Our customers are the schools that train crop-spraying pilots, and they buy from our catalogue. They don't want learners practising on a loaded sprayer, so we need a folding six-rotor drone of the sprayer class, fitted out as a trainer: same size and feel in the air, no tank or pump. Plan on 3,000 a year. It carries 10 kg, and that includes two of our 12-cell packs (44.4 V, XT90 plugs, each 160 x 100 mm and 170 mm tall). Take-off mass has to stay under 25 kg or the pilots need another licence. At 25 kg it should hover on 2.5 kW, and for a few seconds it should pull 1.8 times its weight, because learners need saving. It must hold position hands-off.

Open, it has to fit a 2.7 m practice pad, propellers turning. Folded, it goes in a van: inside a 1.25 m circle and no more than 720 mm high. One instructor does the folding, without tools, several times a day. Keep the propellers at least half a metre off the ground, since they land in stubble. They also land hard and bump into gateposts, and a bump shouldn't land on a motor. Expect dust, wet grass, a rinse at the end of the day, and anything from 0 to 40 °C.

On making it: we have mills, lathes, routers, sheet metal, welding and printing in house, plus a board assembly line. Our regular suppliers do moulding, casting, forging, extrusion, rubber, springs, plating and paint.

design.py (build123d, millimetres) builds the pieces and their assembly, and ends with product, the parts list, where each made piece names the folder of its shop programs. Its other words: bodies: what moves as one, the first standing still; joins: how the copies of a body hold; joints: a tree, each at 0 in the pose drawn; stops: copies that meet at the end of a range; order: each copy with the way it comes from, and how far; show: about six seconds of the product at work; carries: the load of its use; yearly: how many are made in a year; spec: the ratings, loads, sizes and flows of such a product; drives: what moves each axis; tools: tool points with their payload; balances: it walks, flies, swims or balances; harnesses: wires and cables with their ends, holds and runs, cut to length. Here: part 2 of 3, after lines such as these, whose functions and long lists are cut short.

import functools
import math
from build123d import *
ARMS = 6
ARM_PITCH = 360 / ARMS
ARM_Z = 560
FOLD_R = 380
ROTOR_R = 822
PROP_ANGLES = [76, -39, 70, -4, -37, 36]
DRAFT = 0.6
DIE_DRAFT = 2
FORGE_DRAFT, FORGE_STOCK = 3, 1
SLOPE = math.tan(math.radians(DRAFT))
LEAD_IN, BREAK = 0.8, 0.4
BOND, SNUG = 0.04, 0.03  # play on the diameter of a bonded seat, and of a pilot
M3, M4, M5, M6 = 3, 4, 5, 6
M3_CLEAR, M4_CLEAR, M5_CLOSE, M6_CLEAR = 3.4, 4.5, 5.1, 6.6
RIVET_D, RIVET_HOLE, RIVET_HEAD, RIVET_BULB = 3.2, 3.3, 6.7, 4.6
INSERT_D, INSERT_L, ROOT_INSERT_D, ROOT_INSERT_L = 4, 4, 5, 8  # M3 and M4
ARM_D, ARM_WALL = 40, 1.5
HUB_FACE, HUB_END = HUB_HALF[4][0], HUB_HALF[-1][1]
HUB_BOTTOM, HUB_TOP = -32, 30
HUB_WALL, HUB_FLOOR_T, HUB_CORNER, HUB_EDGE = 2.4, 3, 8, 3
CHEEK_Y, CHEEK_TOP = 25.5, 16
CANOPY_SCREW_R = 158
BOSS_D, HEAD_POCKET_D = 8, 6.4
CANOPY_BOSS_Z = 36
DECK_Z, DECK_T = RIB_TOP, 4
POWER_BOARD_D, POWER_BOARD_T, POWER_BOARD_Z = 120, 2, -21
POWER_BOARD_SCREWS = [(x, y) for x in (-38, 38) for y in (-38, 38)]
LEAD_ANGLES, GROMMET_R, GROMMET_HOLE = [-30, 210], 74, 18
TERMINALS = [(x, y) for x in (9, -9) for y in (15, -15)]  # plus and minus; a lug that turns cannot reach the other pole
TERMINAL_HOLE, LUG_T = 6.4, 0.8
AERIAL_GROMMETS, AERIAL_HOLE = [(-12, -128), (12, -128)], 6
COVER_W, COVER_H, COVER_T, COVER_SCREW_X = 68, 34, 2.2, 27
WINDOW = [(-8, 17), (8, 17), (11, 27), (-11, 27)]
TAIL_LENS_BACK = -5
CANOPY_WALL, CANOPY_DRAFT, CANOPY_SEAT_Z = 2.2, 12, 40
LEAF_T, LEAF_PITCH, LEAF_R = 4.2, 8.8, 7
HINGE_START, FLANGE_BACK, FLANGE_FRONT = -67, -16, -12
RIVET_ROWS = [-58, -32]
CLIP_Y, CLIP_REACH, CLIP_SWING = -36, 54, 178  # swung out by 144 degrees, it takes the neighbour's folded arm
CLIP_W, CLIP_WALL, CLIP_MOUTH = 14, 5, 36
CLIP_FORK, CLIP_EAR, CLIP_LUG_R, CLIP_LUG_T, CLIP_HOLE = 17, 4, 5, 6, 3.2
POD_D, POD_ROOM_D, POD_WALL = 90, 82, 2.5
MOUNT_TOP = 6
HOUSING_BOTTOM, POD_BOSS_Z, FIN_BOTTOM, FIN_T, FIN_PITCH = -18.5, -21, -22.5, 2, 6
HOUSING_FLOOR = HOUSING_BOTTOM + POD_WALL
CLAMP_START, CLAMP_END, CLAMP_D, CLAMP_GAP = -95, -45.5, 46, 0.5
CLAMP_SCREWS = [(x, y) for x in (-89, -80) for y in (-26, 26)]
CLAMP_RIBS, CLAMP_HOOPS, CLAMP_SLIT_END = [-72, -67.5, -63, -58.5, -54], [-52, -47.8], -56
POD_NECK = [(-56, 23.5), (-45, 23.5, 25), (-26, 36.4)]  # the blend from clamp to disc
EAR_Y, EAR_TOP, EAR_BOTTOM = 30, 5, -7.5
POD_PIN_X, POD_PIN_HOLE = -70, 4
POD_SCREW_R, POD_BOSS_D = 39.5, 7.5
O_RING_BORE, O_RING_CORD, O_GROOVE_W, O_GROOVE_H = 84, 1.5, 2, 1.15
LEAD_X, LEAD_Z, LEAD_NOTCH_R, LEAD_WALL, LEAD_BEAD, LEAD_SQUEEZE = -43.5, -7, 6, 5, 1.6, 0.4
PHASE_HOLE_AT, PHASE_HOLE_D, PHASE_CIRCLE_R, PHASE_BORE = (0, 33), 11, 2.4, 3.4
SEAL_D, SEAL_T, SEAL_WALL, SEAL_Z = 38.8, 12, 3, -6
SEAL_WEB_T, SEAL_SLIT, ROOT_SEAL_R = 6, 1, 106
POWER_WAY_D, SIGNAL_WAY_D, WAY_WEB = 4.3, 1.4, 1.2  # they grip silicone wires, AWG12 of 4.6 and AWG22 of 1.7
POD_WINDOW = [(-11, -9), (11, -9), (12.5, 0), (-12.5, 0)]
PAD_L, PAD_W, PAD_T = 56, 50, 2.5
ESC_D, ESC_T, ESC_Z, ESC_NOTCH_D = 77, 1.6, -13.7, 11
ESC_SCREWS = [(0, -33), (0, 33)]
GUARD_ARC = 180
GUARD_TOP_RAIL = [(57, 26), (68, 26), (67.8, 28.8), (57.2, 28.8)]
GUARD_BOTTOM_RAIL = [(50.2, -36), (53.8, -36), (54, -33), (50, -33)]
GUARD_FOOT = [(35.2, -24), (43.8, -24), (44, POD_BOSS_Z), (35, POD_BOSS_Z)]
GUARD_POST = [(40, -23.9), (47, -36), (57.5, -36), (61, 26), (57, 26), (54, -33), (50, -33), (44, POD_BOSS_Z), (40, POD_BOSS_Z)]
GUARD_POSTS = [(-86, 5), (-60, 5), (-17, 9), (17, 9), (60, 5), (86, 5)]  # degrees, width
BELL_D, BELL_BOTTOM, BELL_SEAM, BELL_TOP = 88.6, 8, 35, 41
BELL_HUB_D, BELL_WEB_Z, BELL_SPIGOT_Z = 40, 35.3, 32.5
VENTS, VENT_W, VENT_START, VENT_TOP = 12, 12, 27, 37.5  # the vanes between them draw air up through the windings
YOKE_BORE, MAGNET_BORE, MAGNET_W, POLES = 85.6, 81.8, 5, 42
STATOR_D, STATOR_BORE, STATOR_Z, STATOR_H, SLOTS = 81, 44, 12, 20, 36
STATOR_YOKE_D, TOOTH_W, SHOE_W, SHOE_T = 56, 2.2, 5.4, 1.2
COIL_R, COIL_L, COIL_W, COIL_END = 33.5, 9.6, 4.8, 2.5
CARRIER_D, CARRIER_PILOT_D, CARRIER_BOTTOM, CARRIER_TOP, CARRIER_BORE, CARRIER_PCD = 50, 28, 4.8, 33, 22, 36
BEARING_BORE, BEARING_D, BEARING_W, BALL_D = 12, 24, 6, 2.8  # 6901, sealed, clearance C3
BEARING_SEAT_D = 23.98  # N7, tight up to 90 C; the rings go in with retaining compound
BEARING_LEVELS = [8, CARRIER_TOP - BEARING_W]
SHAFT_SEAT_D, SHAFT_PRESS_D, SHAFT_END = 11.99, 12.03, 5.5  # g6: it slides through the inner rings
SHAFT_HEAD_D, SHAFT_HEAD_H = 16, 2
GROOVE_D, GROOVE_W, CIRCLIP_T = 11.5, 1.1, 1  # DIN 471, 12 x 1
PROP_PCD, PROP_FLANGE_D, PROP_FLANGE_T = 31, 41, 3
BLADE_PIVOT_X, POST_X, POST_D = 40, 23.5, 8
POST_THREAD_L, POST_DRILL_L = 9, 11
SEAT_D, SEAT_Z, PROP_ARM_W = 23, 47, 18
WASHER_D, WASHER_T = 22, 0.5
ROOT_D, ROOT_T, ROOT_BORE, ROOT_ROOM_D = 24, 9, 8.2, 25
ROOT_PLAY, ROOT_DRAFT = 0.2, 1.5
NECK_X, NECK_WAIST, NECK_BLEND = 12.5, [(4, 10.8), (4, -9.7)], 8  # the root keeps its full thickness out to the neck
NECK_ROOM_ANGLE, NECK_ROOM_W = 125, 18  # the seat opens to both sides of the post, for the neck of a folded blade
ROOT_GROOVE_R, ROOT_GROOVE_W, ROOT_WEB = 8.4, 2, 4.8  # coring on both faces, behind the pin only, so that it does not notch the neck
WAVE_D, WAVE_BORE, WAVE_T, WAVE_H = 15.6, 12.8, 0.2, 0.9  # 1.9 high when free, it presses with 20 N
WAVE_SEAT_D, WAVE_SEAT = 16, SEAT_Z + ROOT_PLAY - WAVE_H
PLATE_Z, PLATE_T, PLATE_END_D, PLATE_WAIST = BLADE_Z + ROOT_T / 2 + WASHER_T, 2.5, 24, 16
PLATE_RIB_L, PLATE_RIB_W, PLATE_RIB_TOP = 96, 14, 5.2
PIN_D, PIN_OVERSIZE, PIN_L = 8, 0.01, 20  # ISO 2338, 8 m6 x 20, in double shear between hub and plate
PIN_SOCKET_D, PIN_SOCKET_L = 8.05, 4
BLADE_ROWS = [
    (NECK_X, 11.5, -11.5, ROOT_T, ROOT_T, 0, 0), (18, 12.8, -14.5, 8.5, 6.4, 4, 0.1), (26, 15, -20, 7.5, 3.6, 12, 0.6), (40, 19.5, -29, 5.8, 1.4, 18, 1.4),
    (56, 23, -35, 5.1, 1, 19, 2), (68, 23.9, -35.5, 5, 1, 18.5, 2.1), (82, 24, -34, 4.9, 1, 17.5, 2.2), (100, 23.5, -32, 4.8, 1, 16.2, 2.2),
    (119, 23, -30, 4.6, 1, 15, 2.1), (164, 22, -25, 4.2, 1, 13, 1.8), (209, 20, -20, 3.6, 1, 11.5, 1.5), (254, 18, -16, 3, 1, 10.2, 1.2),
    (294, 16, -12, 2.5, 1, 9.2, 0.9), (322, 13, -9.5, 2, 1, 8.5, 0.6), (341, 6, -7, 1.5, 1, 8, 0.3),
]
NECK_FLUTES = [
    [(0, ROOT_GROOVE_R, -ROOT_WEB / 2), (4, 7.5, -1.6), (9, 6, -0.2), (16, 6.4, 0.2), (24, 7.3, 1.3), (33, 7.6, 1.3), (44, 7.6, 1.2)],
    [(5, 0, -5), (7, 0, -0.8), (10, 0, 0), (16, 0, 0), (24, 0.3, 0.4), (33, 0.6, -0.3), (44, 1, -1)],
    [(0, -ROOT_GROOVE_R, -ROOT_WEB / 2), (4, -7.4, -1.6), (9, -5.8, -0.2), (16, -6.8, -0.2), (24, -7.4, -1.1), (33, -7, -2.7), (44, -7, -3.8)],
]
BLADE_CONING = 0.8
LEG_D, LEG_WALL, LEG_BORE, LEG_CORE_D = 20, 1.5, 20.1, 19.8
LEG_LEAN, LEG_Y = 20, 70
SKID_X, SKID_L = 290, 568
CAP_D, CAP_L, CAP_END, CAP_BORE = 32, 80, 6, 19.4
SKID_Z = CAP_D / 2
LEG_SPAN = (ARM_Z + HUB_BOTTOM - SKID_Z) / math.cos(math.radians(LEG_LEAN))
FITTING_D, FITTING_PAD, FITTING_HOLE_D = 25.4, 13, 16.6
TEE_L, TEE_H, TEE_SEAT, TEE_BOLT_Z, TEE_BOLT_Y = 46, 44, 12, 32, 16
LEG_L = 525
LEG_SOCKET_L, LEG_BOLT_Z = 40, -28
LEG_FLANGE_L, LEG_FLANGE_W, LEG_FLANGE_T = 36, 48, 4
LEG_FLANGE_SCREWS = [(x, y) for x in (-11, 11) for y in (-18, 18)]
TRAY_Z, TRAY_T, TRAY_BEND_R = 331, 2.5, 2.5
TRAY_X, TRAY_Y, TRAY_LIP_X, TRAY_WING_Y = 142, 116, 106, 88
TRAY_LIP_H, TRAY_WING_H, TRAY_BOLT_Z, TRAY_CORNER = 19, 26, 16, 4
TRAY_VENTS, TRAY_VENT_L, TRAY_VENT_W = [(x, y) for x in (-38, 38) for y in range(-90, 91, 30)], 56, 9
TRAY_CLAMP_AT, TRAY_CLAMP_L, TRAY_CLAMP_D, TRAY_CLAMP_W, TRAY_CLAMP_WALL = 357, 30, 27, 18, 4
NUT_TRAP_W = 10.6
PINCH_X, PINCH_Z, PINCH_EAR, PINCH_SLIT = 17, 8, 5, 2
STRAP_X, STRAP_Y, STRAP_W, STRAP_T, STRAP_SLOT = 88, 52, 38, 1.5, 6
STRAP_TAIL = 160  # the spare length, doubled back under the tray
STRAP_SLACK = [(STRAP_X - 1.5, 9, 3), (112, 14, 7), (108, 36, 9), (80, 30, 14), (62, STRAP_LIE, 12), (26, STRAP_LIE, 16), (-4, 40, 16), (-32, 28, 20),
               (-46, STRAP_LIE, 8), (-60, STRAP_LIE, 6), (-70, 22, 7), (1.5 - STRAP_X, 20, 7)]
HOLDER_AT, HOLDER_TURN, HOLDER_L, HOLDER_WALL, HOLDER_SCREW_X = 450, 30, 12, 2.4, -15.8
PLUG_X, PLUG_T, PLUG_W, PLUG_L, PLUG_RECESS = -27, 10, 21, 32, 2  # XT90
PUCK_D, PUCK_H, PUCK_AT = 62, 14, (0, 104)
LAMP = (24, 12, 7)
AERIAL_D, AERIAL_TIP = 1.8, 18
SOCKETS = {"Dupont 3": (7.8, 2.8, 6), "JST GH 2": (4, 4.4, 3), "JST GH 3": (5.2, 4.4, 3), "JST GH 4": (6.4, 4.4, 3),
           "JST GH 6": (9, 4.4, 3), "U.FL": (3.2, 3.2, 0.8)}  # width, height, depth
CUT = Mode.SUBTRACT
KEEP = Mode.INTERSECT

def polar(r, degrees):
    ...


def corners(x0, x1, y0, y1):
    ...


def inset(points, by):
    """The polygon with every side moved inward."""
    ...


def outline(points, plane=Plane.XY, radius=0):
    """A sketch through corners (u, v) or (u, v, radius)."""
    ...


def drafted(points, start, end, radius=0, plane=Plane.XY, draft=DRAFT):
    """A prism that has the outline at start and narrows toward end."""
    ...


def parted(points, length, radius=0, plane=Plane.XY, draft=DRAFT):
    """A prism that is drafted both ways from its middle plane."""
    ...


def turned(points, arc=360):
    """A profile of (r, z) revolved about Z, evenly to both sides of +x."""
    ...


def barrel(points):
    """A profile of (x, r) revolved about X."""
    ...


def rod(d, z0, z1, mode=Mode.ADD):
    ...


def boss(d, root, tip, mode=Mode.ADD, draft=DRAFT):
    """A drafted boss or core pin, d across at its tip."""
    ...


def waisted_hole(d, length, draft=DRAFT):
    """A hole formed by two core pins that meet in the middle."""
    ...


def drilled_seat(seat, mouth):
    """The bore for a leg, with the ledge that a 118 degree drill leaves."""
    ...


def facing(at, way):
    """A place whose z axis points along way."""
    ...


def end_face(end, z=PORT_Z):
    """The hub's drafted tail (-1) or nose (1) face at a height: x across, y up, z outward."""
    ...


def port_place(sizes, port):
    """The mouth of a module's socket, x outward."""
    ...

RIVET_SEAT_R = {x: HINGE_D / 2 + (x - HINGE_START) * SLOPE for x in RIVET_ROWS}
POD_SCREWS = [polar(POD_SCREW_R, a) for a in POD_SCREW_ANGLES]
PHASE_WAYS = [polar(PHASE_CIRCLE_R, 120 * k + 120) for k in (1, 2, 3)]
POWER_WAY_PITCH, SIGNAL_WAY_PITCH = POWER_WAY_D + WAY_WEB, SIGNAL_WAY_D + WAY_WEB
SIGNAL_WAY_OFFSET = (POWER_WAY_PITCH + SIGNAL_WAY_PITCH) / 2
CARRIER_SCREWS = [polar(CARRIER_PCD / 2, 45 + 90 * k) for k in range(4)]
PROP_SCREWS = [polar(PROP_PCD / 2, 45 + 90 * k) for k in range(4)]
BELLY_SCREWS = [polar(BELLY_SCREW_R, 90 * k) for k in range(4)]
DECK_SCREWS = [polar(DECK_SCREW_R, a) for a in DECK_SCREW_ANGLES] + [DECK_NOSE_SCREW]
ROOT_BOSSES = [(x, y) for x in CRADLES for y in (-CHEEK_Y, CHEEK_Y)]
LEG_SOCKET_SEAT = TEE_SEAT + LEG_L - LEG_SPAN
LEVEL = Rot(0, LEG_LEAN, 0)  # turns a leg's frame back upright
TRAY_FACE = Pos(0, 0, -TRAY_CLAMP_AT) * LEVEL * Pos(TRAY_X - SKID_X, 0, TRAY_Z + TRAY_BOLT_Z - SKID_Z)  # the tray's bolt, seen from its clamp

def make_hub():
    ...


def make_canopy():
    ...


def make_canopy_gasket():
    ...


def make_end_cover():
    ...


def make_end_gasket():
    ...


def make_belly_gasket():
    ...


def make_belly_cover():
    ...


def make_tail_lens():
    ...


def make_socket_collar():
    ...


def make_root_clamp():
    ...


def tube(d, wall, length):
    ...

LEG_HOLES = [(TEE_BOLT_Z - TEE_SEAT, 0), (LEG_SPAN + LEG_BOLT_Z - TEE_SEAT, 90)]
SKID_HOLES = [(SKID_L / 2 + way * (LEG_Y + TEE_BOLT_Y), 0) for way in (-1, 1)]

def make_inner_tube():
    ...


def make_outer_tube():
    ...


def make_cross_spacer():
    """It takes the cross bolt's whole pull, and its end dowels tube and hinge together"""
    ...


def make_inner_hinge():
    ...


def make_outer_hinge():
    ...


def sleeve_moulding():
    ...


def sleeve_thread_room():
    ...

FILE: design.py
def make_lock_sleeve():
    with BuildPart() as sleeve:
        add(sleeve_moulding())
        add(sleeve_thread_room(), mode=CUT)  # thread cut, in place of an unscrewing core
    return sleeve.part


@functools.cache
def arm_clip_moulding():
    """Lies flat: the jaws' axis is z, the swivel's axis y."""
    r, top = ARM_D / 2, CLIP_FORK + CLIP_EAR
    back, throat = -CLIP_REACH + r, CLIP_MOUTH / 2
    crotch = back + CLIP_WALL + 0.1
    with BuildPart() as clip:
        add(parted([(CLIP_W / 2 + 1, -top), (CLIP_W / 2 + 1, top), (-18, top, 4), (crotch - 1, 8.2), (back, 8.2), (back, -8.2), (crotch - 1, -8.2), (-18, -top, 4)], CLIP_W))
        with Locations((-CLIP_REACH, 0)):
            for way in (-1, 1):
                boss(ARM_D + 2 * CLIP_WALL, 0, way * CLIP_W / 2)
            waisted_hole(ARM_D, CLIP_W)
            mouth = [(-7, throat + 0.4), (-12, throat + 0.4), (-30, throat + 7)]
            add(parted(mouth + [(x, -y) for x, y in reversed(mouth)], CLIP_W, draft=-DRAFT), mode=CUT)
            for way in (-1, 1):  # flared lips lead the tube in
                lip = [(-7.3, throat + 0.9), (-9, throat), (-12, throat, 3), (-21, r + 1, 1), (-20, r + 4.5, 1), (-12, r + 2.6), (-8, r + 3.2)]
                add(parted([(x, way * y, *rest) for x, y, *rest in lip], CLIP_W))
        add(parted([(CLIP_W, -CLIP_FORK), (CLIP_W, CLIP_FORK), (-17, CLIP_FORK, 1), (crotch, 4.6, 1), (crotch, -4.6, 1), (-17, -CLIP_FORK, 1)], CLIP_W, draft=-DRAFT), mode=CUT)
        with Locations((crotch - 3, -5.6), (crotch - 3, 5.6)):  # cored where fork and jaws meet
            waisted_hole(2, CLIP_W)
        with BuildSketch(Plane.XZ):
            with Locations((CLIP_W / 2, 0)):
                Rectangle(CLIP_W, 2 * CLIP_W)
            Circle(CLIP_W / 2 + 0.2, mode=CUT)
        extrude(amount=ARM_D, both=True, mode=CUT)  # round ears
    return clip.part


def make_arm_clip():
    with BuildPart() as clip:
        add(arm_clip_moulding())
        with Locations(Rot(90, 0, 0)):
            rod(CLIP_HOLE, -ARM_D, ARM_D, CUT)
    return clip.part


# Pods


def pod_clamp_half(way, end, ear):
    """Half of the tube clamp with its ears and ribs, above (1) or below (-1) the arm's axis."""
    with BuildPart() as half:
        add(barrel([(CLAMP_START - 1, 0), (CLAMP_START - 1, CLAMP_D / 2 - 0.2), (end + 1, CLAMP_D / 2 + 0.2), (end + 1, 0)]))
        add(drafted(corners(CLAMP_START, end, -CLAMP_D, CLAMP_D), 0, way * CLAMP_D, draft=DIE_DRAFT), mode=KEEP)
        add(drafted(corners(CLAMP_START + 1.5, CLAMP_SCREWS[-1][0] + 4.5, -EAR_Y, EAR_Y), 0, ear, 3.5, draft=DIE_DRAFT))
        with Locations(*[(x, 0) for x in CLAMP_RIBS]):
            add(drafted(corners(-1.1, 1.1, 3 - EAR_Y, EAR_Y - 3), 0, 1.3 * ear, 0.6, draft=DIE_DRAFT))
    return half.part


def pod_neck(height):
    return drafted(POD_NECK + [(x, -y, *r) for x, y, *r in reversed(POD_NECK)], 0, height, draft=DIE_DRAFT)


def pod_tube_seat(way, end):
    r = ARM_D / 2
    with BuildPart() as seat:
        add(barrel([(CLAMP_START - 1, 0), (CLAMP_START - 1, r + LEAD_IN), (CLAMP_START + 2, r), (CLAMP_END, r), (CLAMP_END, 0)]))
        add(drafted(corners(CLAMP_START - 5, end, -CLAMP_D, CLAMP_D), 0, way * CLAMP_D, draft=DIE_DRAFT), mode=KEEP)
        extrude(outline(corners(CLAMP_START - 1, CLAMP_SLIT_END, -CLAMP_D, CLAMP_D)), way * CLAMP_GAP)  # the gap that the screws draw on
    return seat.part


def lead_plug(squeeze):
    """The U that fills the housing's notch for the leads, with the bead that keeps it there; z runs along the arm."""
    with BuildPart() as plug:
        for r, length in ((LEAD_NOTCH_R + squeeze, LEAD_WALL + 2), (LEAD_NOTCH_R + LEAD_BEAD, LEAD_BEAD)):
            u = [(-r - 0.5, squeeze), (-r, LEAD_Z - r, r - 0.1), (r, LEAD_Z - r, r - 0.1), (r + 0.5, squeeze)]
            extrude(outline(u), length / 2, both=True)
    return plug.part


LEAD_PLACE = Plane.YZ.offset(LEAD_X).location


@functools.cache
def motor_mount_room():
    ceiling = MOUNT_TOP - POD_WALL
    with BuildPart() as room:
        add(turned([(0, 0), (POD_ROOM_D / 2, 0), (POD_ROOM_D / 2 - 0.3, ceiling, 1), (0, ceiling)]))
        with Locations(*POD_SCREWS):
            boss(POD_BOSS_D, ceiling, 0, CUT, 2 * DIE_DRAFT)
        r = O_RING_BORE / 2
        add(turned([(r, 0), (r + O_GROOVE_W, 0), (r + O_GROOVE_W - 0.1, O_GROOVE_H), (r + 0.05, O_GROOVE_H)]))
        add(pod_tube_seat(1, CLAMP_END - 3))
    return room.part


@functools.cache
def motor_mount_casting():
    r = POD_D / 2
    with BuildPart() as mount:
        add(turned([(0, 0), (r, 0), (r - 0.2, MOUNT_TOP - 1), (r - 1.2, MOUNT_TOP), (0, MOUNT_TOP)]))
        add(pod_clamp_half(1, CLAMP_END, EAR_TOP))
        add(pod_neck(MOUNT_TOP))
        for x in CLAMP_HOOPS:
            add(barrel([(x - 1.3, ARM_D / 2), (x - 0.7, CLAMP_D / 2 + 1.4), (x + 0.7, CLAMP_D / 2 + 1.4), (x + 1.3, ARM_D / 2)]))
        split(bisect_by=Plane.XY, keep=Keep.TOP)
        with Locations((POD_PIN_X, 0)):
            boss(BOSS_D, ARM_D / 2, CLAMP_D / 2 + 1, draft=10)
        add(motor_mount_room(), mode=CUT)
        boss(CARRIER_PILOT_D + 0.1, MOUNT_TOP, CARRIER_BOTTOM - 0.1, CUT, DIE_DRAFT)
        with Locations(PHASE_HOLE_AT):
            rod(PHASE_HOLE_D, MOUNT_TOP - POD_WALL, MOUNT_TOP, CUT)
    return mount.part


def make_motor_mount():
    with BuildPart() as mount:
        add(motor_mount_casting())
        for places, d in ((CLAMP_SCREWS, M3_CLEAR), (CARRIER_SCREWS, M4_CLEAR), (POD_SCREWS + [(POD_PIN_X, 0)], M3)):
            with Locations(*places):
                rod(d, 0, CLAMP_D, CUT)
    return mount.part


@functools.cache
def esc_housing_room():
    with BuildPart() as room:
        add(turned([(0, 0), (POD_ROOM_D / 2, 0), (POD_ROOM_D / 2 - 0.7, HOUSING_FLOOR, 1), (0, HOUSING_FLOOR)]))
        with Locations(*POD_SCREWS):
            boss(POD_BOSS_D, HOUSING_FLOOR, 0, CUT, DIE_DRAFT)
        with Locations(*ESC_SCREWS):
            boss(POD_BOSS_D - 1, HOUSING_FLOOR, ESC_Z, CUT, 10)
        add(LEAD_PLACE * lead_plug(0))
        extrude(outline(POD_WINDOW, Plane.YZ.offset(POD_ROOM_D / 2 - 4)), 10)
        split(bisect_by=Plane.XY, keep=Keep.BOTTOM)
        add(pod_tube_seat(-1, LEAD_X - LEAD_WALL / 2))
    return room.part


@functools.cache
def esc_housing_casting():
    r, waist = POD_D / 2, POD_ROOM_D / 2 + 2.2
    with BuildPart() as housing:
        add(turned([(0, 0), (r, 0), (r - 0.1, -2.5), (waist, -3.5), (waist - 0.5, HOUSING_BOTTOM, 1.5), (0, HOUSING_BOTTOM)]))
        add(pod_clamp_half(-1, -POD_ROOM_D / 2 - 0.5, EAR_BOTTOM))
        add(pod_neck(-POD_WALL - 1))
        add(drafted(corners(CLAMP_END, -30, 2 - CLAMP_D / 2, CLAMP_D / 2 - 2), 0, HOUSING_BOTTOM + 2, draft=10))
        with Locations(*[Rot(0, 0, side * a) for side in (-1, 1) for a in (24, 33, *range(57, 126, 11))]):
            add(drafted(corners(waist - 2, r - 0.2, -1.6, 1.6), -2, HOUSING_BOTTOM + 2, draft=DIE_DRAFT))
        for k in range(-4, 5):
            reach = math.sqrt((POD_SCREW_R - 6) ** 2 - (k * FIN_PITCH) ** 2)
            add(drafted(corners(-reach, reach, k * FIN_PITCH - FIN_T / 2, k * FIN_PITCH + FIN_T / 2), HOUSING_BOTTOM, FIN_BOTTOM, draft=2 * DIE_DRAFT))
        with Locations(*POD_SCREWS, *ESC_SCREWS):
            boss(POD_BOSS_D, HOUSING_FLOOR, POD_BOSS_Z, draft=DIE_DRAFT)
        with Locations(*POD_SCREWS):
            boss(POD_BOSS_D + 0.6, -2, HOUSING_FLOOR, draft=DIE_DRAFT)
        add(esc_housing_room(), mode=CUT)
    return housing.part


def make_esc_housing():
    with BuildPart() as housing:
        add(esc_housing_casting())
        for places, d in ((POD_SCREWS, M3_CLEAR), (CLAMP_SCREWS + ESC_SCREWS, M3)):
            with Locations(*places):
                rod(d, -CLAMP_D, 0, CUT)
    return housing.part


def make_pod_lens():
    inside, wall = POD_ROOM_D / 2 - 1.9, POD_ROOM_D / 2 - 0.6
    with BuildPart() as flange:
        add(drafted(corners(-15, 15, -11, -0.1), inside - 5, wall + 1, 1, Plane.YZ))
        rod(2 * wall, -POD_D, POD_D, KEEP)
    with BuildPart() as lens:
        add(drafted(inset(POD_WINDOW, 0.1), inside - 5, POD_D / 2 + 1, 1, Plane.YZ))
        rod(POD_D - 1, -POD_D, POD_D, KEEP)
        add(flange.part)
        rod(2 * inside, -POD_D, POD_D, CUT)
        add(drafted(inset(POD_WINDOW, 1.8), inside - 5, wall + 1.2, 1, Plane.YZ, 2), mode=CUT)
    return lens.part


def make_pod_guard():
    with BuildPart() as guard:
        for angle, width in GUARD_POSTS:
            with Locations(Rot(0, 0, angle)):
                add(drafted(corners(30, POD_D, -width / 2, width / 2), GUARD_TOP_RAIL[2][1], GUARD_BOTTOM_RAIL[0][1] - 1))
        add(turned(GUARD_POST), mode=KEEP)
        for rail in (GUARD_TOP_RAIL, GUARD_BOTTOM_RAIL, GUARD_FOOT):
            add(turned(rail, GUARD_ARC))
        with Locations(*POD_SCREWS[:2]):
            rod(M3_CLEAR, GUARD_FOOT[0][1], POD_BOSS_Z, CUT)
    return guard.part


def make_thermal_pad():  # soft gap filler, ceramic-filled to 3 W/m K; the transistors sink into it
    with BuildPart() as pad:
        with BuildSketch():
            RectangleRounded(PAD_L, PAD_W, 12)
        extrude(amount=PAD_T)
    return pad.part


def make_lead_seal():  # threaded on the leads, one to each way, before they are soldered
    with BuildPart() as seal:
        add(lead_plug(LEAD_SQUEEZE))
        for d, z in ((POWER_WAY_D, LEAD_Z), (SIGNAL_WAY_D, LEAD_Z + SIGNAL_WAY_OFFSET)):
            with Locations((0, z)), GridLocations(POWER_WAY_PITCH, 1, 2, 1):
                rod(d, -LEAD_WALL, LEAD_WALL, CUT)
    return seal.part


def make_cable_seal():  # it keeps what enters the fold out of the hub; its web lies amid the rim's squeeze, and grips the leads
    r, web = SEAL_D / 2, (SEAL_T - SEAL_WEB_T) / 2
    half = [(0, web), (r - SEAL_WALL, web, 0.8), (r - SEAL_WALL + 0.1, 0), (r - 2 * LEAD_IN, 0), (r, web)]
    power = [SEAL_Z + side * POWER_WAY_PITCH / 2 for side in (1, -1)]
    signal = [power[-1] - SIGNAL_WAY_OFFSET - k * SIGNAL_WAY_PITCH for k in range(2)]
    with BuildPart() as seal:
        add(turned(half + [(x, SEAL_T - z, *corner) for x, z, *corner in reversed(half)]))
        with BuildSketch():  # the leads go in sideways, one to each way; the tube presses the slit shut, and the ways round
            add(outline(corners(-SEAL_D, power[0], -SEAL_SLIT / 2, SEAL_SLIT / 2)))
            for d, row in ((POWER_WAY_D, power), (SIGNAL_WAY_D, signal)):
                with Locations(*[(x, 0) for x in row]):
                    SlotCenterToCenter(SEAL_SLIT, d, rotation=90)
        extrude(amount=SEAL_T, mode=CUT)
    return seal.part


def make_esc_board():
    with BuildPart() as board:
        with BuildSketch():
            Circle(ESC_D / 2)
            with Locations(*POD_SCREWS):
                Circle(ESC_NOTCH_D / 2, mode=CUT)
            with Locations(*ESC_SCREWS):
                Circle(3.2 / 2, mode=CUT)
        extrude(amount=ESC_T)
    return board.part


def make_power_board():
    with BuildPart() as board:
        with BuildSketch():
            Circle(POWER_BOARD_D / 2)
            with Locations(*POWER_BOARD_SCREWS):
                Circle(3.2 / 2, mode=CUT)
            with Locations(*TERMINALS):
                Circle(TERMINAL_HOLE / 2, mode=CUT)
        extrude(amount=POWER_BOARD_T)
    return board.part


# Motors

BELL_HUB_Z = CARRIER_TOP + WAVE_H  # a wave washer under the bell preloads both bearings against the circlip

GROOVE_Z = BEARING_LEVELS[0] - CIRCLIP_T


def make_stator_carrier():
    seat, spigot = BEARING_SEAT_D / 2, (STATOR_BORE - BOND) / 2
    low, high = BEARING_LEVELS[0] + BEARING_W, BEARING_LEVELS[1]
    with BuildPart() as carrier:
        add(turned([(seat + BREAK, CARRIER_BOTTOM), (CARRIER_PILOT_D / 2 - BREAK, CARRIER_BOTTOM), (CARRIER_PILOT_D / 2, CARRIER_BOTTOM + BREAK),
                    (CARRIER_PILOT_D / 2, MOUNT_TOP), (CARRIER_D / 2, MOUNT_TOP), (CARRIER_D / 2, STATOR_Z), (spigot, STATOR_Z),
                    (spigot, CARRIER_TOP - BREAK), (spigot - BREAK, CARRIER_TOP), (seat + BREAK, CARRIER_TOP), (seat, CARRIER_TOP - BREAK),
                    (seat, high), (CARRIER_BORE / 2, high), (CARRIER_BORE / 2, low), (seat, low), (seat, CARRIER_BOTTOM + BREAK)]))
        with Locations(*CARRIER_SCREWS):
            rod(M4, MOUNT_TOP, MOUNT_TOP + 10, CUT)
            rod(3.3, MOUNT_TOP, CARRIER_TOP, CUT)
    return carrier.part


BELL_CROWN = [(PROP_FLANGE_D / 2 + 2, BELL_TOP), (BELL_D / 2 - 1.5, BELL_TOP - 1.2), (BELL_D / 2, BELL_TOP - 2.7)]
BELL_SKIRT_BORE = 81


def make_bell():
    bore, spigot = BEARING_BORE / 2, (YOKE_BORE - BOND) / 2
    with BuildPart() as bell:
        add(turned([(bore, BELL_HUB_Z), (bore, BELL_TOP - BREAK), (bore + BREAK, BELL_TOP), *BELL_CROWN, (BELL_D / 2, BELL_SEAM), (spigot, BELL_SEAM),
                    (spigot, BELL_SPIGOT_Z + BREAK), (spigot - BREAK, BELL_SPIGOT_Z), (BELL_SKIRT_BORE / 2, BELL_SPIGOT_Z), (BELL_SKIRT_BORE / 2, BELL_WEB_Z),
                    (BELL_HUB_D / 2, BELL_WEB_Z), (BELL_HUB_D / 2, BELL_HUB_Z)]))
        with BuildSketch(Plane.XY.offset(VENT_TOP)):
            with PolarLocations(BELL_D / 2, VENTS):
                SlotCenterToCenter(BELL_D - 2 * VENT_START, VENT_W)
        extrude(amount=BELL_SPIGOT_Z - VENT_TOP, mode=CUT)
        with Locations(*PROP_SCREWS):
            rod(M4, BELL_HUB_Z, BELL_TOP, CUT)
    return bell.part


def make_motor_shaft():
    with BuildPart() as shaft:
        rod(SHAFT_SEAT_D, SHAFT_END, BELL_HUB_Z)
        rod(SHAFT_PRESS_D, BELL_HUB_Z, BELL_TOP)
        rod(SHAFT_HEAD_D - SNUG, BELL_TOP, BELL_TOP + SHAFT_HEAD_H)
        ends = shaft.edges().filter_by(GeomType.CIRCLE).sort_by(Axis.Z)
        chamfer([ends[0], ends[-1]], BREAK)
        add(turned(corners(GROOVE_D / 2, SHAFT_HEAD_D, GROOVE_Z, GROOVE_Z + GROOVE_W)), mode=CUT)
    return shaft.part


@functools.cache
def make_stator():
    with BuildPart() as stator:
        with BuildSketch():
            Circle(STATOR_YOKE_D / 2)
            with PolarLocations(COIL_R, SLOTS):
                Rectangle((STATOR_D - STATOR_YOKE_D) / 2, TOOTH_W)
            with PolarLocations(STATOR_D / 2, SLOTS):
                Rectangle(2 * SHOE_T, SHOE_W)
            Circle(STATOR_D / 2, mode=KEEP)
            Circle(STATOR_BORE / 2, mode=CUT)
        extrude(amount=STATOR_H)
    return stator.part


def make_winding():
    with BuildPart() as coil:
        with BuildSketch(Plane.YZ):
            with Locations((0, STATOR_H / 2)):
                RectangleRounded(COIL_W, STATOR_H + 2 * COIL_END, 2)
                Rectangle(TOOTH_W, STATOR_H, mode=CUT)
        extrude(amount=COIL_L / 2, both=True)
    with BuildPart() as winding:
        add(turned(corners(COIL_R - 3, COIL_R + 2, -COIL_END - 0.5, -COIL_END + 1)))  # the links between the coils
        with PolarLocations(COIL_R, SLOTS):
            add(coil.part)
    return winding.part


def make_magnet_ring():
    with BuildPart() as ring:
        with BuildSketch(Plane.XY.offset(STATOR_Z)):
            with PolarLocations(MAGNET_BORE / 2, POLES):
                Rectangle((YOKE_BORE - MAGNET_BORE) / 2 + 0.5, MAGNET_W, align=(Align.MIN, Align.CENTER))
        extrude(amount=STATOR_H)
        add(turned(corners(YOKE_BORE / 2, BELL_D / 2, BELL_BOTTOM, BELL_SEAM)))
    return ring.part


def make_bearing_ring(bore, d):  # the row of balls is one ring with the outer race
    with BuildPart() as ring:
        rod(d, 0, BEARING_W)
        rod(bore, 0, BEARING_W, CUT)
        chamfer(ring.edges().filter_by(GeomType.CIRCLE), 0.3)
        play, mode = (0, Mode.ADD) if d == BEARING_D else (SNUG, CUT)
        with Locations((0, 0, BEARING_W / 2)):
            Torus((BEARING_BORE + BEARING_D) / 4, BALL_D / 2 + play, mode=mode)
    return ring.part


def make_circlip():  # DIN 471, 12 x 1
    r, lug, gap = GROOVE_D / 2, 3.3, 3.3
    with BuildPart() as ring:
        with BuildSketch():
            with Locations((0, 0.4)):
                Circle(r + 1.4)
            with Locations((0, -r - 1)):
                Rectangle(gap + 2 * lug, 2 * lug)
            Circle(r + lug, mode=KEEP)
            Circle(r, mode=CUT)
            Rectangle(gap, 2 * r, align=(Align.CENTER, Align.MAX), mode=CUT)
            with Locations((-gap, -6.5), (gap, -6.5)):
                Circle(0.85, mode=CUT)
        extrude(amount=CIRCLIP_T)
    return ring.part


# Propellers

PROP_ARM = [(10, -4), (17, -PROP_ARM_W / 2), (BLADE_PIVOT_X, -PROP_ARM_W / 2), (BLADE_PIVOT_X, PROP_ARM_W / 2), (17, PROP_ARM_W / 2), (10, 4)]
PLATE_QUARTER = [(POST_X - 2, PLATE_WAIST / 2, 6), (POST_X + 5, PLATE_END_D / 2, 6), (BLADE_PIVOT_X + PLATE_END_D / 2, PLATE_END_D / 2, PLATE_END_D / 2 - 0.5)]
PLATE_SIDE = PLATE_QUARTER + [(x, -y, r) for x, y, r in reversed(PLATE_QUARTER)]
PLATE_PLAN = PLATE_SIDE + [(-x, -y, r) for x, y, r in PLATE_SIDE]


@functools.cache
def prop_hub_forging():
    parting = BELL_TOP - FORGE_STOCK
    with BuildPart() as hub:
        boss(PROP_FLANGE_D, parting, BELL_TOP + PROP_FLANGE_T, draft=FORGE_DRAFT)
        with PolarLocations(0, 2):
            add(drafted(PROP_ARM, parting, SEAT_Z + FORGE_STOCK, 3, draft=FORGE_DRAFT))
        with PolarLocations(BLADE_PIVOT_X, 2):
            boss(SEAT_D, parting, SEAT_Z + FORGE_STOCK, draft=FORGE_DRAFT)
        r, foot, top = POST_D / 2, SEAT_Z + FORGE_STOCK, PLATE_Z + FORGE_STOCK
        with PolarLocations(POST_X, 2):
            add(turned([(0, SEAT_Z), (r + 3, SEAT_Z), (r + 3, foot), (r + 0.6, foot, 2), (r, top, 1), (0, top)]))
    return hub.part


def make_prop_hub():
    top = PLATE_Z + FORGE_STOCK
    with BuildPart() as hub:
        add(prop_hub_forging())
        rod(4 * BLADE_PIVOT_X, BELL_TOP, PLATE_Z, KEEP)
        rod(SHAFT_HEAD_D, BELL_TOP, top, CUT)
        with Locations(*PROP_SCREWS):
            rod(M4_CLEAR, BELL_TOP, top, CUT)
        with PolarLocations(POST_X, 2):
            rod(M4, PLATE_Z - POST_THREAD_L, top, CUT)
            rod(3.3, PLATE_Z - POST_DRILL_L, top, CUT)
        with PolarLocations(BLADE_PIVOT_X, 2):
            for d, floor in ((ROOT_ROOM_D, SEAT_Z), (WAVE_SEAT_D, WAVE_SEAT), (PIN_D, BELL_TOP)):
                rod(d, floor, top, CUT)
        with BuildSketch(Plane.XY.offset(SEAT_Z)):
            with PolarLocations(BLADE_PIVOT_X, 2):
                for side in (-1, 1):
                    Rectangle(ROOT_ROOM_D, NECK_ROOM_W, rotation=side * NECK_ROOM_ANGLE, align=(Align.MIN, Align.CENTER))
        extrude(amount=top - SEAT_Z, mode=CUT)
    return hub.part


@functools.cache
def prop_plate_forging():
    with BuildPart() as plate:
        add(drafted(PLATE_PLAN, -FORGE_STOCK, PLATE_T, draft=FORGE_DRAFT))
        add(drafted(corners(-PLATE_RIB_L / 2, PLATE_RIB_L / 2, -PLATE_RIB_W / 2, PLATE_RIB_W / 2), PLATE_T, PLATE_RIB_TOP, 6.5, draft=FORGE_DRAFT))
        fillet(plate.edges().group_by(Axis.Z)[-1], 1.2)
    return plate.part


def make_prop_plate():
    with BuildPart() as plate:
        add(prop_plate_forging())
        split(bisect_by=Plane.XY, keep=Keep.TOP)
        with PolarLocations(POST_X, 2):
            rod(M4_CLEAR, 0, PLATE_RIB_TOP, CUT)
        with PolarLocations(BLADE_PIVOT_X, 2):
            rod(PIN_SOCKET_D, 0, PIN_SOCKET_L, CUT)
    return plate.part


def make_blade_washer():
    with BuildPart() as washer:
        rod(WASHER_D, 0, WASHER_T)
        rod(ROOT_BORE, 0, WASHER_T, CUT)
    return washer.part


def blade_line(row, hand, face):
    """Points from the leading to the trailing edge on a section's upper (1) or lower (-1) face, or its camber line (0)."""
    x, lead, trail, thickness, land, pitch, camber = row
    rise = x * math.tan(math.radians(BLADE_CONING)) if x > NECK_X else 0
    points = []
    for share, fullness in ((0, 0), (0.06, 0.52), (0.18, 0.88), (0.36, 1), (0.6, 0.8), (0.82, 0.42), (1, 0)):
        y = lead + (trail - lead) * share
        middle = y * math.tan(math.radians(pitch)) + camber * 4 * share * (1 - share) + rise
        points.append((x, hand * y, middle + face * (land + (thickness - land) * fullness) / 2))
    return points


def root_plan(z):
    """The root at a height: its disc, blended into the neck."""
    _, lead, trail, *_ = BLADE_ROWS[0]
    lean = math.tan(math.radians(ROOT_DRAFT))
    with BuildSketch(Plane.XY.offset(z)) as plan:
        Circle(ROOT_D / 2 - abs(z) * lean)
        Polygon(*[(x, y + math.copysign(ROOT_T / 2 - abs(z), y) * lean) for x, y in (*NECK_WAIST, (NECK_X, trail), (NECK_X, lead))], align=None)
        fillet(plan.vertices().filter_by(lambda v: 0 < v.X < NECK_X), NECK_BLEND)
    return plan.sketch


def groove(middle, floor, mouth):
    """The drafted section of the coring in root and neck."""
    half, lean = ROOT_GROOVE_W / 2, abs(mouth - floor) * math.tan(math.radians(ROOT_DRAFT))
    return [(middle - half - lean, mouth), (middle - half, floor, 0.7), (middle + half, floor, 0.7), (middle + half + lean, mouth)]


def make_blade(hand):
    """hand is 1 for a rotor that turns counterclockwise seen from above, -1 for its mirror image."""
    sections = []
    for row in BLADE_ROWS:
        upper, middle, lower = ([Vector(p[1:]) for p in blade_line(row, 1, face)] for face in (1, 0, -1))
        draft = Vector((upper[0] - middle[0]).length * math.tan(math.radians(ROOT_DRAFT)), 0)
        with BuildSketch(Plane.YZ.offset(row[0])) as section:
            with BuildLine():
                Spline(*upper)
                Polyline(upper[-1], middle[-1] - draft, lower[-1])
                Spline(*reversed(lower))
                Polyline(lower[0], middle[0] + draft, upper[0])
            make_face()
        sections.append(section.sketch)
    with BuildPart() as blade:
        loft(sections)
        loft([root_plan(z) for z in (-ROOT_T / 2, 0, ROOT_T / 2)], ruled=True)
        for way in (-1, 1):
            add(turned(groove(ROOT_GROOVE_R, way * ROOT_WEB / 2, way * ROOT_T), 180), rotation=(0, 0, 180), mode=CUT)
        with GridLocations(1, 2 * ROOT_GROOVE_R, 1, 2):
            add(turned([(0, ROOT_T), (0, ROOT_WEB / 2), *groove(0, ROOT_WEB / 2, ROOT_T)[2:]], 180), mode=CUT)
        for flute in NECK_FLUTES:
            loft([outline(groove(y, z, z - ROOT_T), Plane.YZ.offset(x)) for x, y, z in flute], mode=CUT)
        waisted_hole(ROOT_BORE, ROOT_T)
        if hand < 0:
            mirror(about=Plane.XZ, mode=Mode.REPLACE)
    return blade.part


def make_blade_ccw():
    return make_blade(1)


def make_blade_cw():
    return make_blade(-1)


# Landing gear and tray


def leg_core(mouth, seat, end):
    """The drafted core of a leg's socket: lead-in, bore, and the smaller hole beyond the ledge."""
    way, r = math.copysign(1, seat - mouth), LEG_CORE_D / 2
    return turned([(0, mouth), (r + LEAD_IN, mouth), (r, mouth + way * LEAD_IN), (r - abs(seat - mouth) * SLOPE, seat - way * 0.3),
                   (FITTING_HOLE_D / 2, seat - way * 0.3), (FITTING_HOLE_D / 2 - 0.2, end), (0, end)])


@functools.cache
def leg_socket_moulding():
    """z runs up the leg, from the hub's underside."""
    with BuildPart() as socket:
        add(drafted(corners(-LEG_FLANGE_L / 2, LEG_FLANGE_L / 2, -LEG_FLANGE_W / 2, LEG_FLANGE_W / 2), 12, -16, 5))
        split(bisect_by=Plane(LEVEL).offset(-LEG_FLANGE_T), keep=Keep.TOP)
        boss(FITTING_D, 10, -LEG_SOCKET_L)
        reach = FITTING_PAD + (10 - LEG_BOLT_Z) * SLOPE
        add(drafted(corners(-4.5, 4.5, -reach, reach), 10, -LEG_SOCKET_L, 1))
        split(bisect_by=Plane(LEVEL), keep=Keep.BOTTOM)
        add(leg_core(-LEG_SOCKET_L, LEG_SOCKET_SEAT, 6), mode=CUT)
    return socket.part


def make_leg_socket():
    with BuildPart() as socket:
        add(leg_socket_moulding())
        add(drilled_seat(LEG_SOCKET_SEAT, -LEG_SOCKET_L), mode=CUT)
        with Locations(*[LEVEL * Pos(*at) for at in LEG_FLANGE_SCREWS]):
            rod(M4_CLEAR, -LEG_FLANGE_T, 0, CUT)
        with Locations(facing((0, 0, LEG_BOLT_Z), (0, 1, 0))):
            rod(M3_CLEAR, -FITTING_D, FITTING_D, CUT)
    return socket.part


def skid_core():
    r = LEG_CORE_D / 2
    with BuildPart() as core:
        with Locations(Rot(90, 0, 0), Rot(-90, 0, 0)):
            add(turned([(0, 0), (r - TEE_L / 2 * SLOPE, 0), (r, TEE_L / 2 - LEAD_IN), (r + LEAD_IN, TEE_L / 2), (0, TEE_L / 2)]))
    return core.part


TEE_BOLTS = [(0, TEE_BOLT_Z), (TEE_BOLT_Y, 0)]


@functools.cache
def skid_tee_moulding():
    with BuildPart() as tee:
        Cylinder(FITTING_D / 2 + 0.2, TEE_L, rotation=(90, 0, 0))
        rod(FITTING_D, 0, TEE_H)
        with Locations(*[facing((0, y, z), (way, 0, 0)) for y, z in TEE_BOLTS for way in (-1, 1)]):
            boss(BOSS_D, LEG_D / 2, FITTING_PAD, draft=10)
        add(leg_core(TEE_H, TEE_SEAT, 0), mode=CUT)
        add(skid_core(), mode=CUT)
    return tee.part


def make_skid_tee():
    with BuildPart() as tee:
        add(skid_tee_moulding())
        Cylinder(LEG_BORE / 2, TEE_L, rotation=(90, 0, 0), mode=CUT)
        add(drilled_seat(TEE_SEAT, TEE_H), mode=CUT)
        with Locations(*[facing((0, y, z), (1, 0, 0)) for y, z in TEE_BOLTS]):
            rod(M3_CLEAR, -FITTING_D, FITTING_D, CUT)
    return tee.part


def gear_tube(length, holes):
    with BuildPart() as bar:
        add(tube(LEG_D, LEG_WALL, length))
        with Locations(*[Rot(-a, 0, 0) * Pos(x, 0) for x, a in holes]):
            rod(M3_CLEAR, -LEG_D, LEG_D, CUT)
    return bar.part


def make_leg():
    return gear_tube(LEG_L, LEG_HOLES)


def make_skid():
    return gear_tube(SKID_L, SKID_HOLES)


def make_skid_cap():
    r, bore, mouth = CAP_D / 2, CAP_BORE / 2, CAP_END - CAP_L
    with BuildPart() as cap:
        add(turned([(0, 0), (bore, 0), (bore, mouth + LEAD_IN), (bore + LEAD_IN, mouth), (bore + 3, mouth), (r, mouth + 12, 10), (r, CAP_END, 4), (0, CAP_END)]))
    return cap.part


def tray_clamp_pocket():
    """The open box behind the tray's face, which holds the nut by its flats."""
    with BuildPart() as pocket:
        side = [(-2 * TRAY_CLAMP_D, NUT_TRAP_W / 2), (1.5 - TRAY_CLAMP_D / 2, NUT_TRAP_W / 2), (0.3 - TRAY_CLAMP_D / 2, 2)]
        add(drafted(side + [(x, -y) for x, y in reversed(side)], -TRAY_CLAMP_L / 2, TRAY_CLAMP_L / 2))
        split(bisect_by=Plane(TRAY_FACE * facing((TRAY_CLAMP_WALL, 0, 0), (1, 0, 0))), keep=Keep.TOP)
    return pocket.part


@functools.cache
def tray_clamp_moulding():
    with BuildPart() as clamp:
        add(parted(corners(-2 * TRAY_CLAMP_D, 0, -TRAY_CLAMP_W / 2, TRAY_CLAMP_W / 2), TRAY_CLAMP_L))
        split(bisect_by=Plane(TRAY_FACE * facing((0, 0, 0), (1, 0, 0))), keep=Keep.TOP)
        for way in (-1, 1):
            boss(TRAY_CLAMP_D, 0, way * TRAY_CLAMP_L / 2)
        ear = PINCH_EAR + PINCH_Z * SLOPE
        add(parted(corners(0, PINCH_X + 4.5, -ear, ear), TRAY_CLAMP_L, 1))
        waisted_hole(LEG_D, TRAY_CLAMP_L, 0.8)
        add(parted(corners(0, TRAY_CLAMP_D, -PINCH_SLIT / 2, PINCH_SLIT / 2), TRAY_CLAMP_L, draft=-DRAFT), mode=CUT)
        add(tray_clamp_pocket(), mode=CUT)
    return clamp.part


def make_tray_clamp():
    with BuildPart() as clamp:
        add(tray_clamp_moulding())
        with Locations(*[facing((PINCH_X, 0, z), (0, 1, 0)) for z in (-PINCH_Z, PINCH_Z)]):
            rod(M3_CLEAR, -2 * PINCH_EAR, 2 * PINCH_EAR, CUT)
        with Locations(TRAY_FACE * facing((0, 0, 0), (1, 0, 0))):
            rod(M6_CLEAR, -1, TRAY_CLAMP_WALL + 1, CUT)
    return clamp.part


def tray_channel(half, height, length, plane):
    """A U of sheet with round corners on its legs."""
    outer = TRAY_BEND_R + TRAY_T
    with BuildPart() as channel:
        extrude(outline([(-half, height), (-half, 0, outer), (half, 0, outer), (half, height), (half - TRAY_T, height), (half - TRAY_T, TRAY_T, TRAY_BEND_R),
                         (TRAY_T - half, TRAY_T, TRAY_BEND_R), (TRAY_T - half, height)], plane), length, both=True)
        fillet(channel.edges().group_by(Axis.Z)[-1].filter_by(lambda e: e.length < 2 * TRAY_T), TRAY_CORNER)
    return channel.part


def tray_slots():
    with BuildSketch() as slots:
        with Locations(*TRAY_VENTS):
            SlotOverall(TRAY_VENT_L, TRAY_VENT_W)
        with GridLocations(2 * STRAP_X, 2 * STRAP_Y, 2, 2):
            RectangleRounded(STRAP_SLOT, STRAP_W + 0.6, 0.5)
    return slots.sketch


def make_tray():
    with BuildPart() as tray:
        add(tray_channel(TRAY_X, TRAY_WING_H, TRAY_WING_Y, Plane.XZ))
        add(tray_channel(TRAY_Y, TRAY_LIP_H, TRAY_LIP_X, Plane.YZ))
        extrude(tray_slots(), TRAY_T, mode=CUT)
        with Locations(*[facing((0, y, TRAY_BOLT_Z), (1, 0, 0)) for y in (-LEG_Y, LEG_Y)]):
            rod(M6_CLEAR, -TRAY_X, TRAY_X, CUT)
    return tray.part


def make_strap():
    """A slack loop of webbing: under the tray, up through both slots and across its floor."""
    with BuildPart() as strap:
        with BuildSketch(Plane.XZ):
            add(outline([(1.5 - STRAP_X, -STRAP_T, 1.6), (STRAP_X - 1.5, -STRAP_T, 1.6), *STRAP_SLACK]))
            offset(amount=-STRAP_T, mode=CUT)
            add(outline(corners(-STRAP_TAIL / 2, STRAP_TAIL / 2, -3 * STRAP_T, -STRAP_T)))
        extrude(amount=STRAP_W / 2, both=True)
    return strap.part


@functools.cache
def plug_holder_moulding():
    """Two loops, round the leg and round the plug, that one screw draws shut across the slit between them."""
    pocket = corners(PLUG_X - PLUG_T / 2, PLUG_X + PLUG_T / 2, -PLUG_W / 2, PLUG_W / 2)
    with BuildPart() as holder:
        for way in (-1, 1):
            boss(LEG_D + 2 * HOLDER_WALL, 0, way * HOLDER_L / 2)
        add(parted(inset(pocket, -HOLDER_WALL), HOLDER_L, 2 + HOLDER_WALL))
        add(parted(corners(PLUG_X, 0, -PINCH_EAR, PINCH_EAR), HOLDER_L))
        waisted_hole(LEG_D, HOLDER_L)
        add(parted(pocket, HOLDER_L, 2, draft=-DRAFT), mode=CUT)
        add(parted(corners(PLUG_X, 0, -PINCH_SLIT / 2, PINCH_SLIT / 2), HOLDER_L, draft=-DRAFT), mode=CUT)
    return holder.part


def make_plug_holder():
    with BuildPart() as holder:
        add(plug_holder_moulding())
        with Locations(facing((HOLDER_SCREW_X, 0, 0), (0, 1, 0))):
            rod(M3_CLEAR, -PINCH_EAR, PINCH_EAR, CUT)
    return holder.part


# Bought units and standard parts


def make_battery_plug():  # XT90-S, its pins sunk in their shroud and facing down
    with BuildPart() as plug:
        with BuildSketch():
            RectangleRounded(PLUG_T, PLUG_W, 2)
        extrude(amount=-PLUG_L)
        with BuildSketch(Plane.XY.offset(-PLUG_L)):
            RectangleRounded(PLUG_T - 1.6, PLUG_W - 1.6, 1.2)
            with GridLocations(1, 11, 1, 2):
                Circle(2.25, mode=CUT)
        extrude(amount=PLUG_RECESS + 10, mode=CUT)
        with GridLocations(1, 11, 1, 2):
            rod(5, -PLUG_L, PLUG_RECESS - PLUG_L, CUT)
    return plug.part


def make_module(sizes, ports=()):
    length, width, height = sizes
    with BuildPart() as module:
        with BuildSketch():
            RectangleRounded(length, width, 3)
        extrude(amount=height)
        chamfer(module.edges().group_by(Axis.Z)[-1], 1)
        for port in ports:
            wide, high, deep = SOCKETS[port[0]]
            with Locations(port_place(sizes, port)):
                Box(2 * deep, wide, high, mode=CUT)
    return module.part


def make_gnss_puck():
    with BuildPart() as puck:
        add(turned([(0, 0), (PUCK_D / 2, 0), (PUCK_D / 2, PUCK_H, 5), (0, PUCK_H)]))
    return puck.part


def make_grommet(hole, bore, d, lip, panel=HUB_FLOOR_T, ways=((0, 0),)):
    with BuildPart() as grommet:
        add(turned([(0, -lip), (d / 2, -lip, 0.8), (d / 2, 0), (hole / 2, 0), (hole / 2, panel), (hole / 2 + 0.6, panel), (hole / 2 - 0.8, panel + lip), (0, panel + lip)]))
        with Locations(*ways):
            rod(bore, -lip, panel + lip, CUT)
    return grommet.part


BUTTON_HEADS = {M3: (5.7, 1.65, 2), M4: (7.6, 2.2, 2.5), M5: (9.5, 2.75, 3), M6: (10.5, 3.3, 4)}  # ISO 7380: diameter, height, key
LOCKNUTS = {M3: (5.5, 2.4, 4), M4: (7, 3.2, 5), M5: (8, 4.7, 6.2), M6: (10, 5.2, 7)}


def key_socket(across, top, depth):
    extrude(outline([polar(across / math.sqrt(3), 60 * k) for k in range(6)], Plane.XY.offset(top)), -depth, mode=CUT)


def make_button_screw(d, length):
    head, height, key = BUTTON_HEADS[d]
    with BuildPart() as screw:
        with BuildSketch(Plane.XZ):
            with BuildLine():
                Polyline((0.65 * key, height), (0, height), (0, -length), (d / 2, -length), (d / 2, 0), (head / 2, 0), (head / 2, 0.15 * height))
                RadiusArc((head / 2, 0.15 * height), (0.65 * key, height), -0.6 * head)
            make_face()
        revolve(axis=Axis.Z)
        key_socket(key, height, 0.6 * height)
    return screw.part


def make_cap_screw(length):  # ISO 4762, M3
    with BuildPart() as screw:
        rod(M3, -length, 0)
        rod(5.5, 0, M3)
        chamfer(screw.edges().sort_by(Axis.Z)[-1], 0.3)
        key_socket(2.5, M3, 1.6)
    return screw.part


def make_tapping_screw(length):  # ST2.9 pan head
    with BuildPart() as screw:
        add(turned([(0, -length), (0.3, -length), (1.45, 2.3 - length), (1.45, 0), (2.75, 0), (2.75, 2.4, 1), (0, 2.4)]))
        with Locations(Pos(0, 0, 2.4), Pos(0, 0, 2.4) * Rot(0, 0, 90)):
            Box(3, 0.7, 2.4, mode=CUT)
    return screw.part


def make_blind_rivet(grip):  # as set, in one with its mandrel
    r, back = RIVET_D / 2, -grip
    with BuildPart() as rivet:
        add(turned([(0, 0.4), (1, 0.4), (1, 1.3), (2.2, 1.1, 3), (RIVET_HEAD / 2, 0.45), (RIVET_HEAD / 2, 0), (r, 0), (r, back), (RIVET_BULB / 2, back - 0.1, 0.5),
                    (RIVET_BULB / 2, back - 1.6), (r, back - 1.4 * RIVET_D, 0.8), (0, back - 1.4 * RIVET_D)]))
    return rivet.part


def make_wave_washer():  # three waves, at its working height
    rise = (WAVE_H - WAVE_T) / 2
    rims = [Edge.make_spline([(*polar(d / 2, a), rise + polar(rise, 3 * a)[0]) for a in range(0, 360, 10)], periodic=True) for d in (WAVE_BORE, WAVE_D)]
    with BuildPart() as washer:
        extrude(Face.make_surface_from_curves(*rims), WAVE_T, dir=(0, 0, 1))
    return washer.part


def make_blade_pin():
    with BuildPart() as pin:
        rod(PIN_D + PIN_OVERSIZE, 0, PIN_L)
        chamfer(pin.edges().filter_by(GeomType.CIRCLE), LEAD_IN)
    return pin.part


def make_o_ring():
    with BuildPart() as ring:
        Torus((O_RING_BORE + O_RING_CORD) / 2, O_RING_CORD / 2)
    return ring.part


def make_nut(d, across, hexagon, height=0):
    with BuildPart() as nut:
        with BuildSketch():
            RegularPolygon(across / 2, 6, major_radius=False)
        extrude(amount=hexagon)
        if height:
            rod(0.92 * across, hexagon, height)
        rod(d, 0, max(height, hexagon), CUT)
    return nut.part


def make_insert(size, d, length):
    with BuildPart() as insert:
        rod(d, -length, 0)
        rod(size, -length, 0, CUT)
    return insert.part


# Places

OVER = Rot(180, 0, 0)
HUB = Pos(0, 0, ARM_Z)
DECK = HUB * Pos(0, 0, DECK_Z + DECK_T)
ARM_PLACES = [HUB * Rot(0, 0, k * ARM_PITCH) for k in range(ARMS)]
FOLDS = [arm * Pos(FOLD_R, 0) for arm in ARM_PLACES]
PODS = [arm * Pos(ROTOR_R, 0) for arm in ARM_PLACES]
SEALS = [arm * Pos(ROOT_SEAL_R + SEAL_T, 0) * Rot(0, -90, 0) for arm in ARM_PLACES]
ROOT_SCREWS = [arm * Pos(x, y) for arm in ARM_PLACES for x, y in ROOT_BOSSES]
ROTORS = [Pos(pod.position) * Rot(0, 0, angle) for pod, angle in zip(PODS, PROP_ANGLES)]
HANDS = [-1, 1] * (ARMS // 2)
BLADE_PIVOTS = [[rotor * Rot(0, 0, a) * Pos(BLADE_PIVOT_X, 0) for a in (0, 180)] for rotor in ROTORS]
SKIDS = [Rot(0, 0, a) * Pos(SKID_X, 0, SKID_Z) * Rot(0, -LEG_LEAN, 0) for a in (0, 180)]
LEGS = [skid * Pos(0, y) for skid in SKIDS for y in (-LEG_Y, LEG_Y)]
TEES = [leg * Rot(0, 0, a) for leg, a in zip(LEGS, (180, 0, 180, 0))]
TRAY_CLAMPS = [leg * Pos(0, 0, TRAY_CLAMP_AT) for leg in LEGS]
HOLDERS = [leg * Pos(0, 0, HOLDER_AT) * Rot(0, 0, side * HOLDER_TURN) for leg, side in ((LEGS[0], 1), (LEGS[3], -1))]
PLUGS = [holder * Pos(PLUG_X, 0, HOLDER_L / 2) for holder in HOLDERS]
END_COVERS = [HUB * end_face(end).location for end in (-1, 1)]
TAIL = HUB * Pos(0, -HUB_END) * Rot(90, 0, 0)

LAMP_PLACE = TAIL * Pos(0, (WINDOW[0][1] + WINDOW[2][1]) / 2 - 1, TAIL_LENS_BACK) * OVER
PIVOT_SEAT = 2.5 * LEAF_PITCH + LEAF_T / 2 + FLANGE_FRONT * SLOPE
CLIP_NUT_SEAT = CLIP_FORK - 0.2 - CLIP_LUG_T - FLANGE_FRONT * SLOPE
GEAR_BOLTS = [leg * facing((0, 0, LEG_SPAN + LEG_BOLT_Z), (0, way, 0)) for leg, way in zip(LEGS, (-1, 1, -1, 1))]
GEAR_BOLTS += [leg * facing((0, way * y, z), (1, 0, 0)) for leg, way in zip(LEGS, (-1, 1, -1, 1)) for y, z in TEE_BOLTS]
PINCH_BOLTS = [clamp * facing((PINCH_X, 0, z), (0, way, 0)) for clamp, way in zip(TRAY_CLAMPS, (-1, -1, 1, 1)) for z in (-PINCH_Z, PINCH_Z)]
PINCH_BOLTS += [holder * facing((HOLDER_SCREW_X, 0, 0), (0, way, 0)) for holder, way in zip(HOLDERS, (-1, 1))]
TRAY_BOLTS = [clamp * TRAY_FACE * facing((0, 0, 0), (-1, 0, 0)) for clamp in TRAY_CLAMPS]

if __name__ == "__main__":
    end_cover, collar, inner_tube, outer_tube = make_end_cover(), make_socket_collar(), make_inner_tube(), make_outer_tube()
    inner_hinge, outer_hinge, sleeve, clip = make_inner_hinge(), make_outer_hinge(), make_lock_sleeve(), make_arm_clip()
    mount, housing, pod_lens, guard, pad, esc = make_motor_mount(), make_esc_housing(), make_pod_lens(), make_pod_guard(), make_thermal_pad(), make_esc_board()
    carrier, bell, shaft, stator, winding, magnets = make_stator_carrier(), make_bell(), make_motor_shaft(), make_stator(), make_winding(), make_magnet_ring()
    inner_ring, outer_ring, circlip = make_bearing_ring(BEARING_BORE, 15.8), make_bearing_ring(16, BEARING_D), make_circlip()
    prop_hub, prop_plate, washer, blade_pin = make_prop_hub(), make_prop_plate(), make_blade_washer(), make_blade_pin()
    blade_cw, blade_ccw = make_blade_cw(), make_blade_ccw()
    leg_socket, leg, tee, skid, cap, tray_clamp = make_leg_socket(), make_leg(), make_skid_tee(), make_skid(), make_skid_cap(), make_tray_clamp()
    strap, holder, plug, seal = make_strap(), make_plug_holder(), make_battery_plug(), make_cable_seal()
    root_clamp, insert, root_insert = make_root_clamp(), make_insert(M3, INSERT_D, INSERT_L), make_insert(M4, ROOT_INSERT_D, ROOT_INSERT_L)
    lead_grommet, aerial_grommet = make_grommet(GROMMET_HOLE, 11.5, 23, 2), make_grommet(AERIAL_HOLE, AERIAL_D, 9, 2)
    phase_grommet, lead_seal, o_ring = make_grommet(PHASE_HOLE_D + LEAD_SQUEEZE, PHASE_BORE, 13, 1.2, POD_WALL, PHASE_WAYS), make_lead_seal(), make_o_ring()
    end_gasket, spacer, wave_washer = make_end_gasket(), make_cross_spacer(), make_wave_washer()
    rivets = [make_blind_rivet(RIVET_SEAT_R[x] - ARM_D / 2 + ARM_WALL + 0.07) for x in RIVET_ROWS]
    m3x6, m3x8, m3x16, m3x25, m3x30 = (make_button_screw(M3, length) for length in (6, 8, 16, 25, 30))
    m4x10, m4x12, m4x16 = (make_button_screw(M4, length) for length in (10, 12, 16))
    m5x45, m5x55, m6x8, m6x14 = (make_button_screw(*size) for size in ((M5, 45), (M5, 55), (M6, 8), (M6, 14)))
    clamp_screw, tapper = make_cap_screw(12), make_tapping_screw(9.5)
    m3_nut, m4_nut, m5_nut, m6_nut = (make_nut(d, *sizes) for d, sizes in LOCKNUTS.items())
    terminal_nut = make_nut(M6, 10, 5.2)
    assembly = Compound(children=[
        HUB * make_hub(),  # Hub-1
        HUB * make_canopy(),  # Canopy-1
        HUB * Pos(0, 0, HUB_TOP) * make_canopy_gasket(),  # Canopy gasket-1
        *[at * Pos(CANOPY_SCREW_R, 0, CANOPY_SEAT_Z) * m3x8 for at in ARM_PLACES],  # Canopy screw
        *[at * Pos(CANOPY_SCREW_R, 0, CANOPY_BOSS_Z) * insert for at in ARM_PLACES],  # Insert
        *[HUB * Pos(x, y, DECK_Z) * insert for x, y in DECK_SCREWS],  # Insert
        *[at * Pos(0, 0, CHEEK_TOP) * root_insert for at in ROOT_SCREWS],  # Root insert
        *[at * end_cover for at in END_COVERS],  # End cover
        *[at * end_gasket for at in END_COVERS],  # End gasket
        *[at * Pos(x, 0, COVER_T) * tapper for at in END_COVERS for x in (-COVER_SCREW_X, COVER_SCREW_X)],  # End cover screw
        HUB * Pos(0, 0, HUB_BOTTOM) * OVER * make_belly_cover(),  # Belly cover-1
        HUB * Pos(0, 0, HUB_BOTTOM) * OVER * make_belly_gasket(),  # Belly gasket-1
        *[HUB * Pos(x, y, HUB_BOTTOM - COVER_T) * OVER * tapper for x, y in BELLY_SCREWS],  # Belly screw
        TAIL * make_tail_lens(),  # Tail lens-1
        LAMP_PLACE * make_module(LAMP),  # Status lamp-1
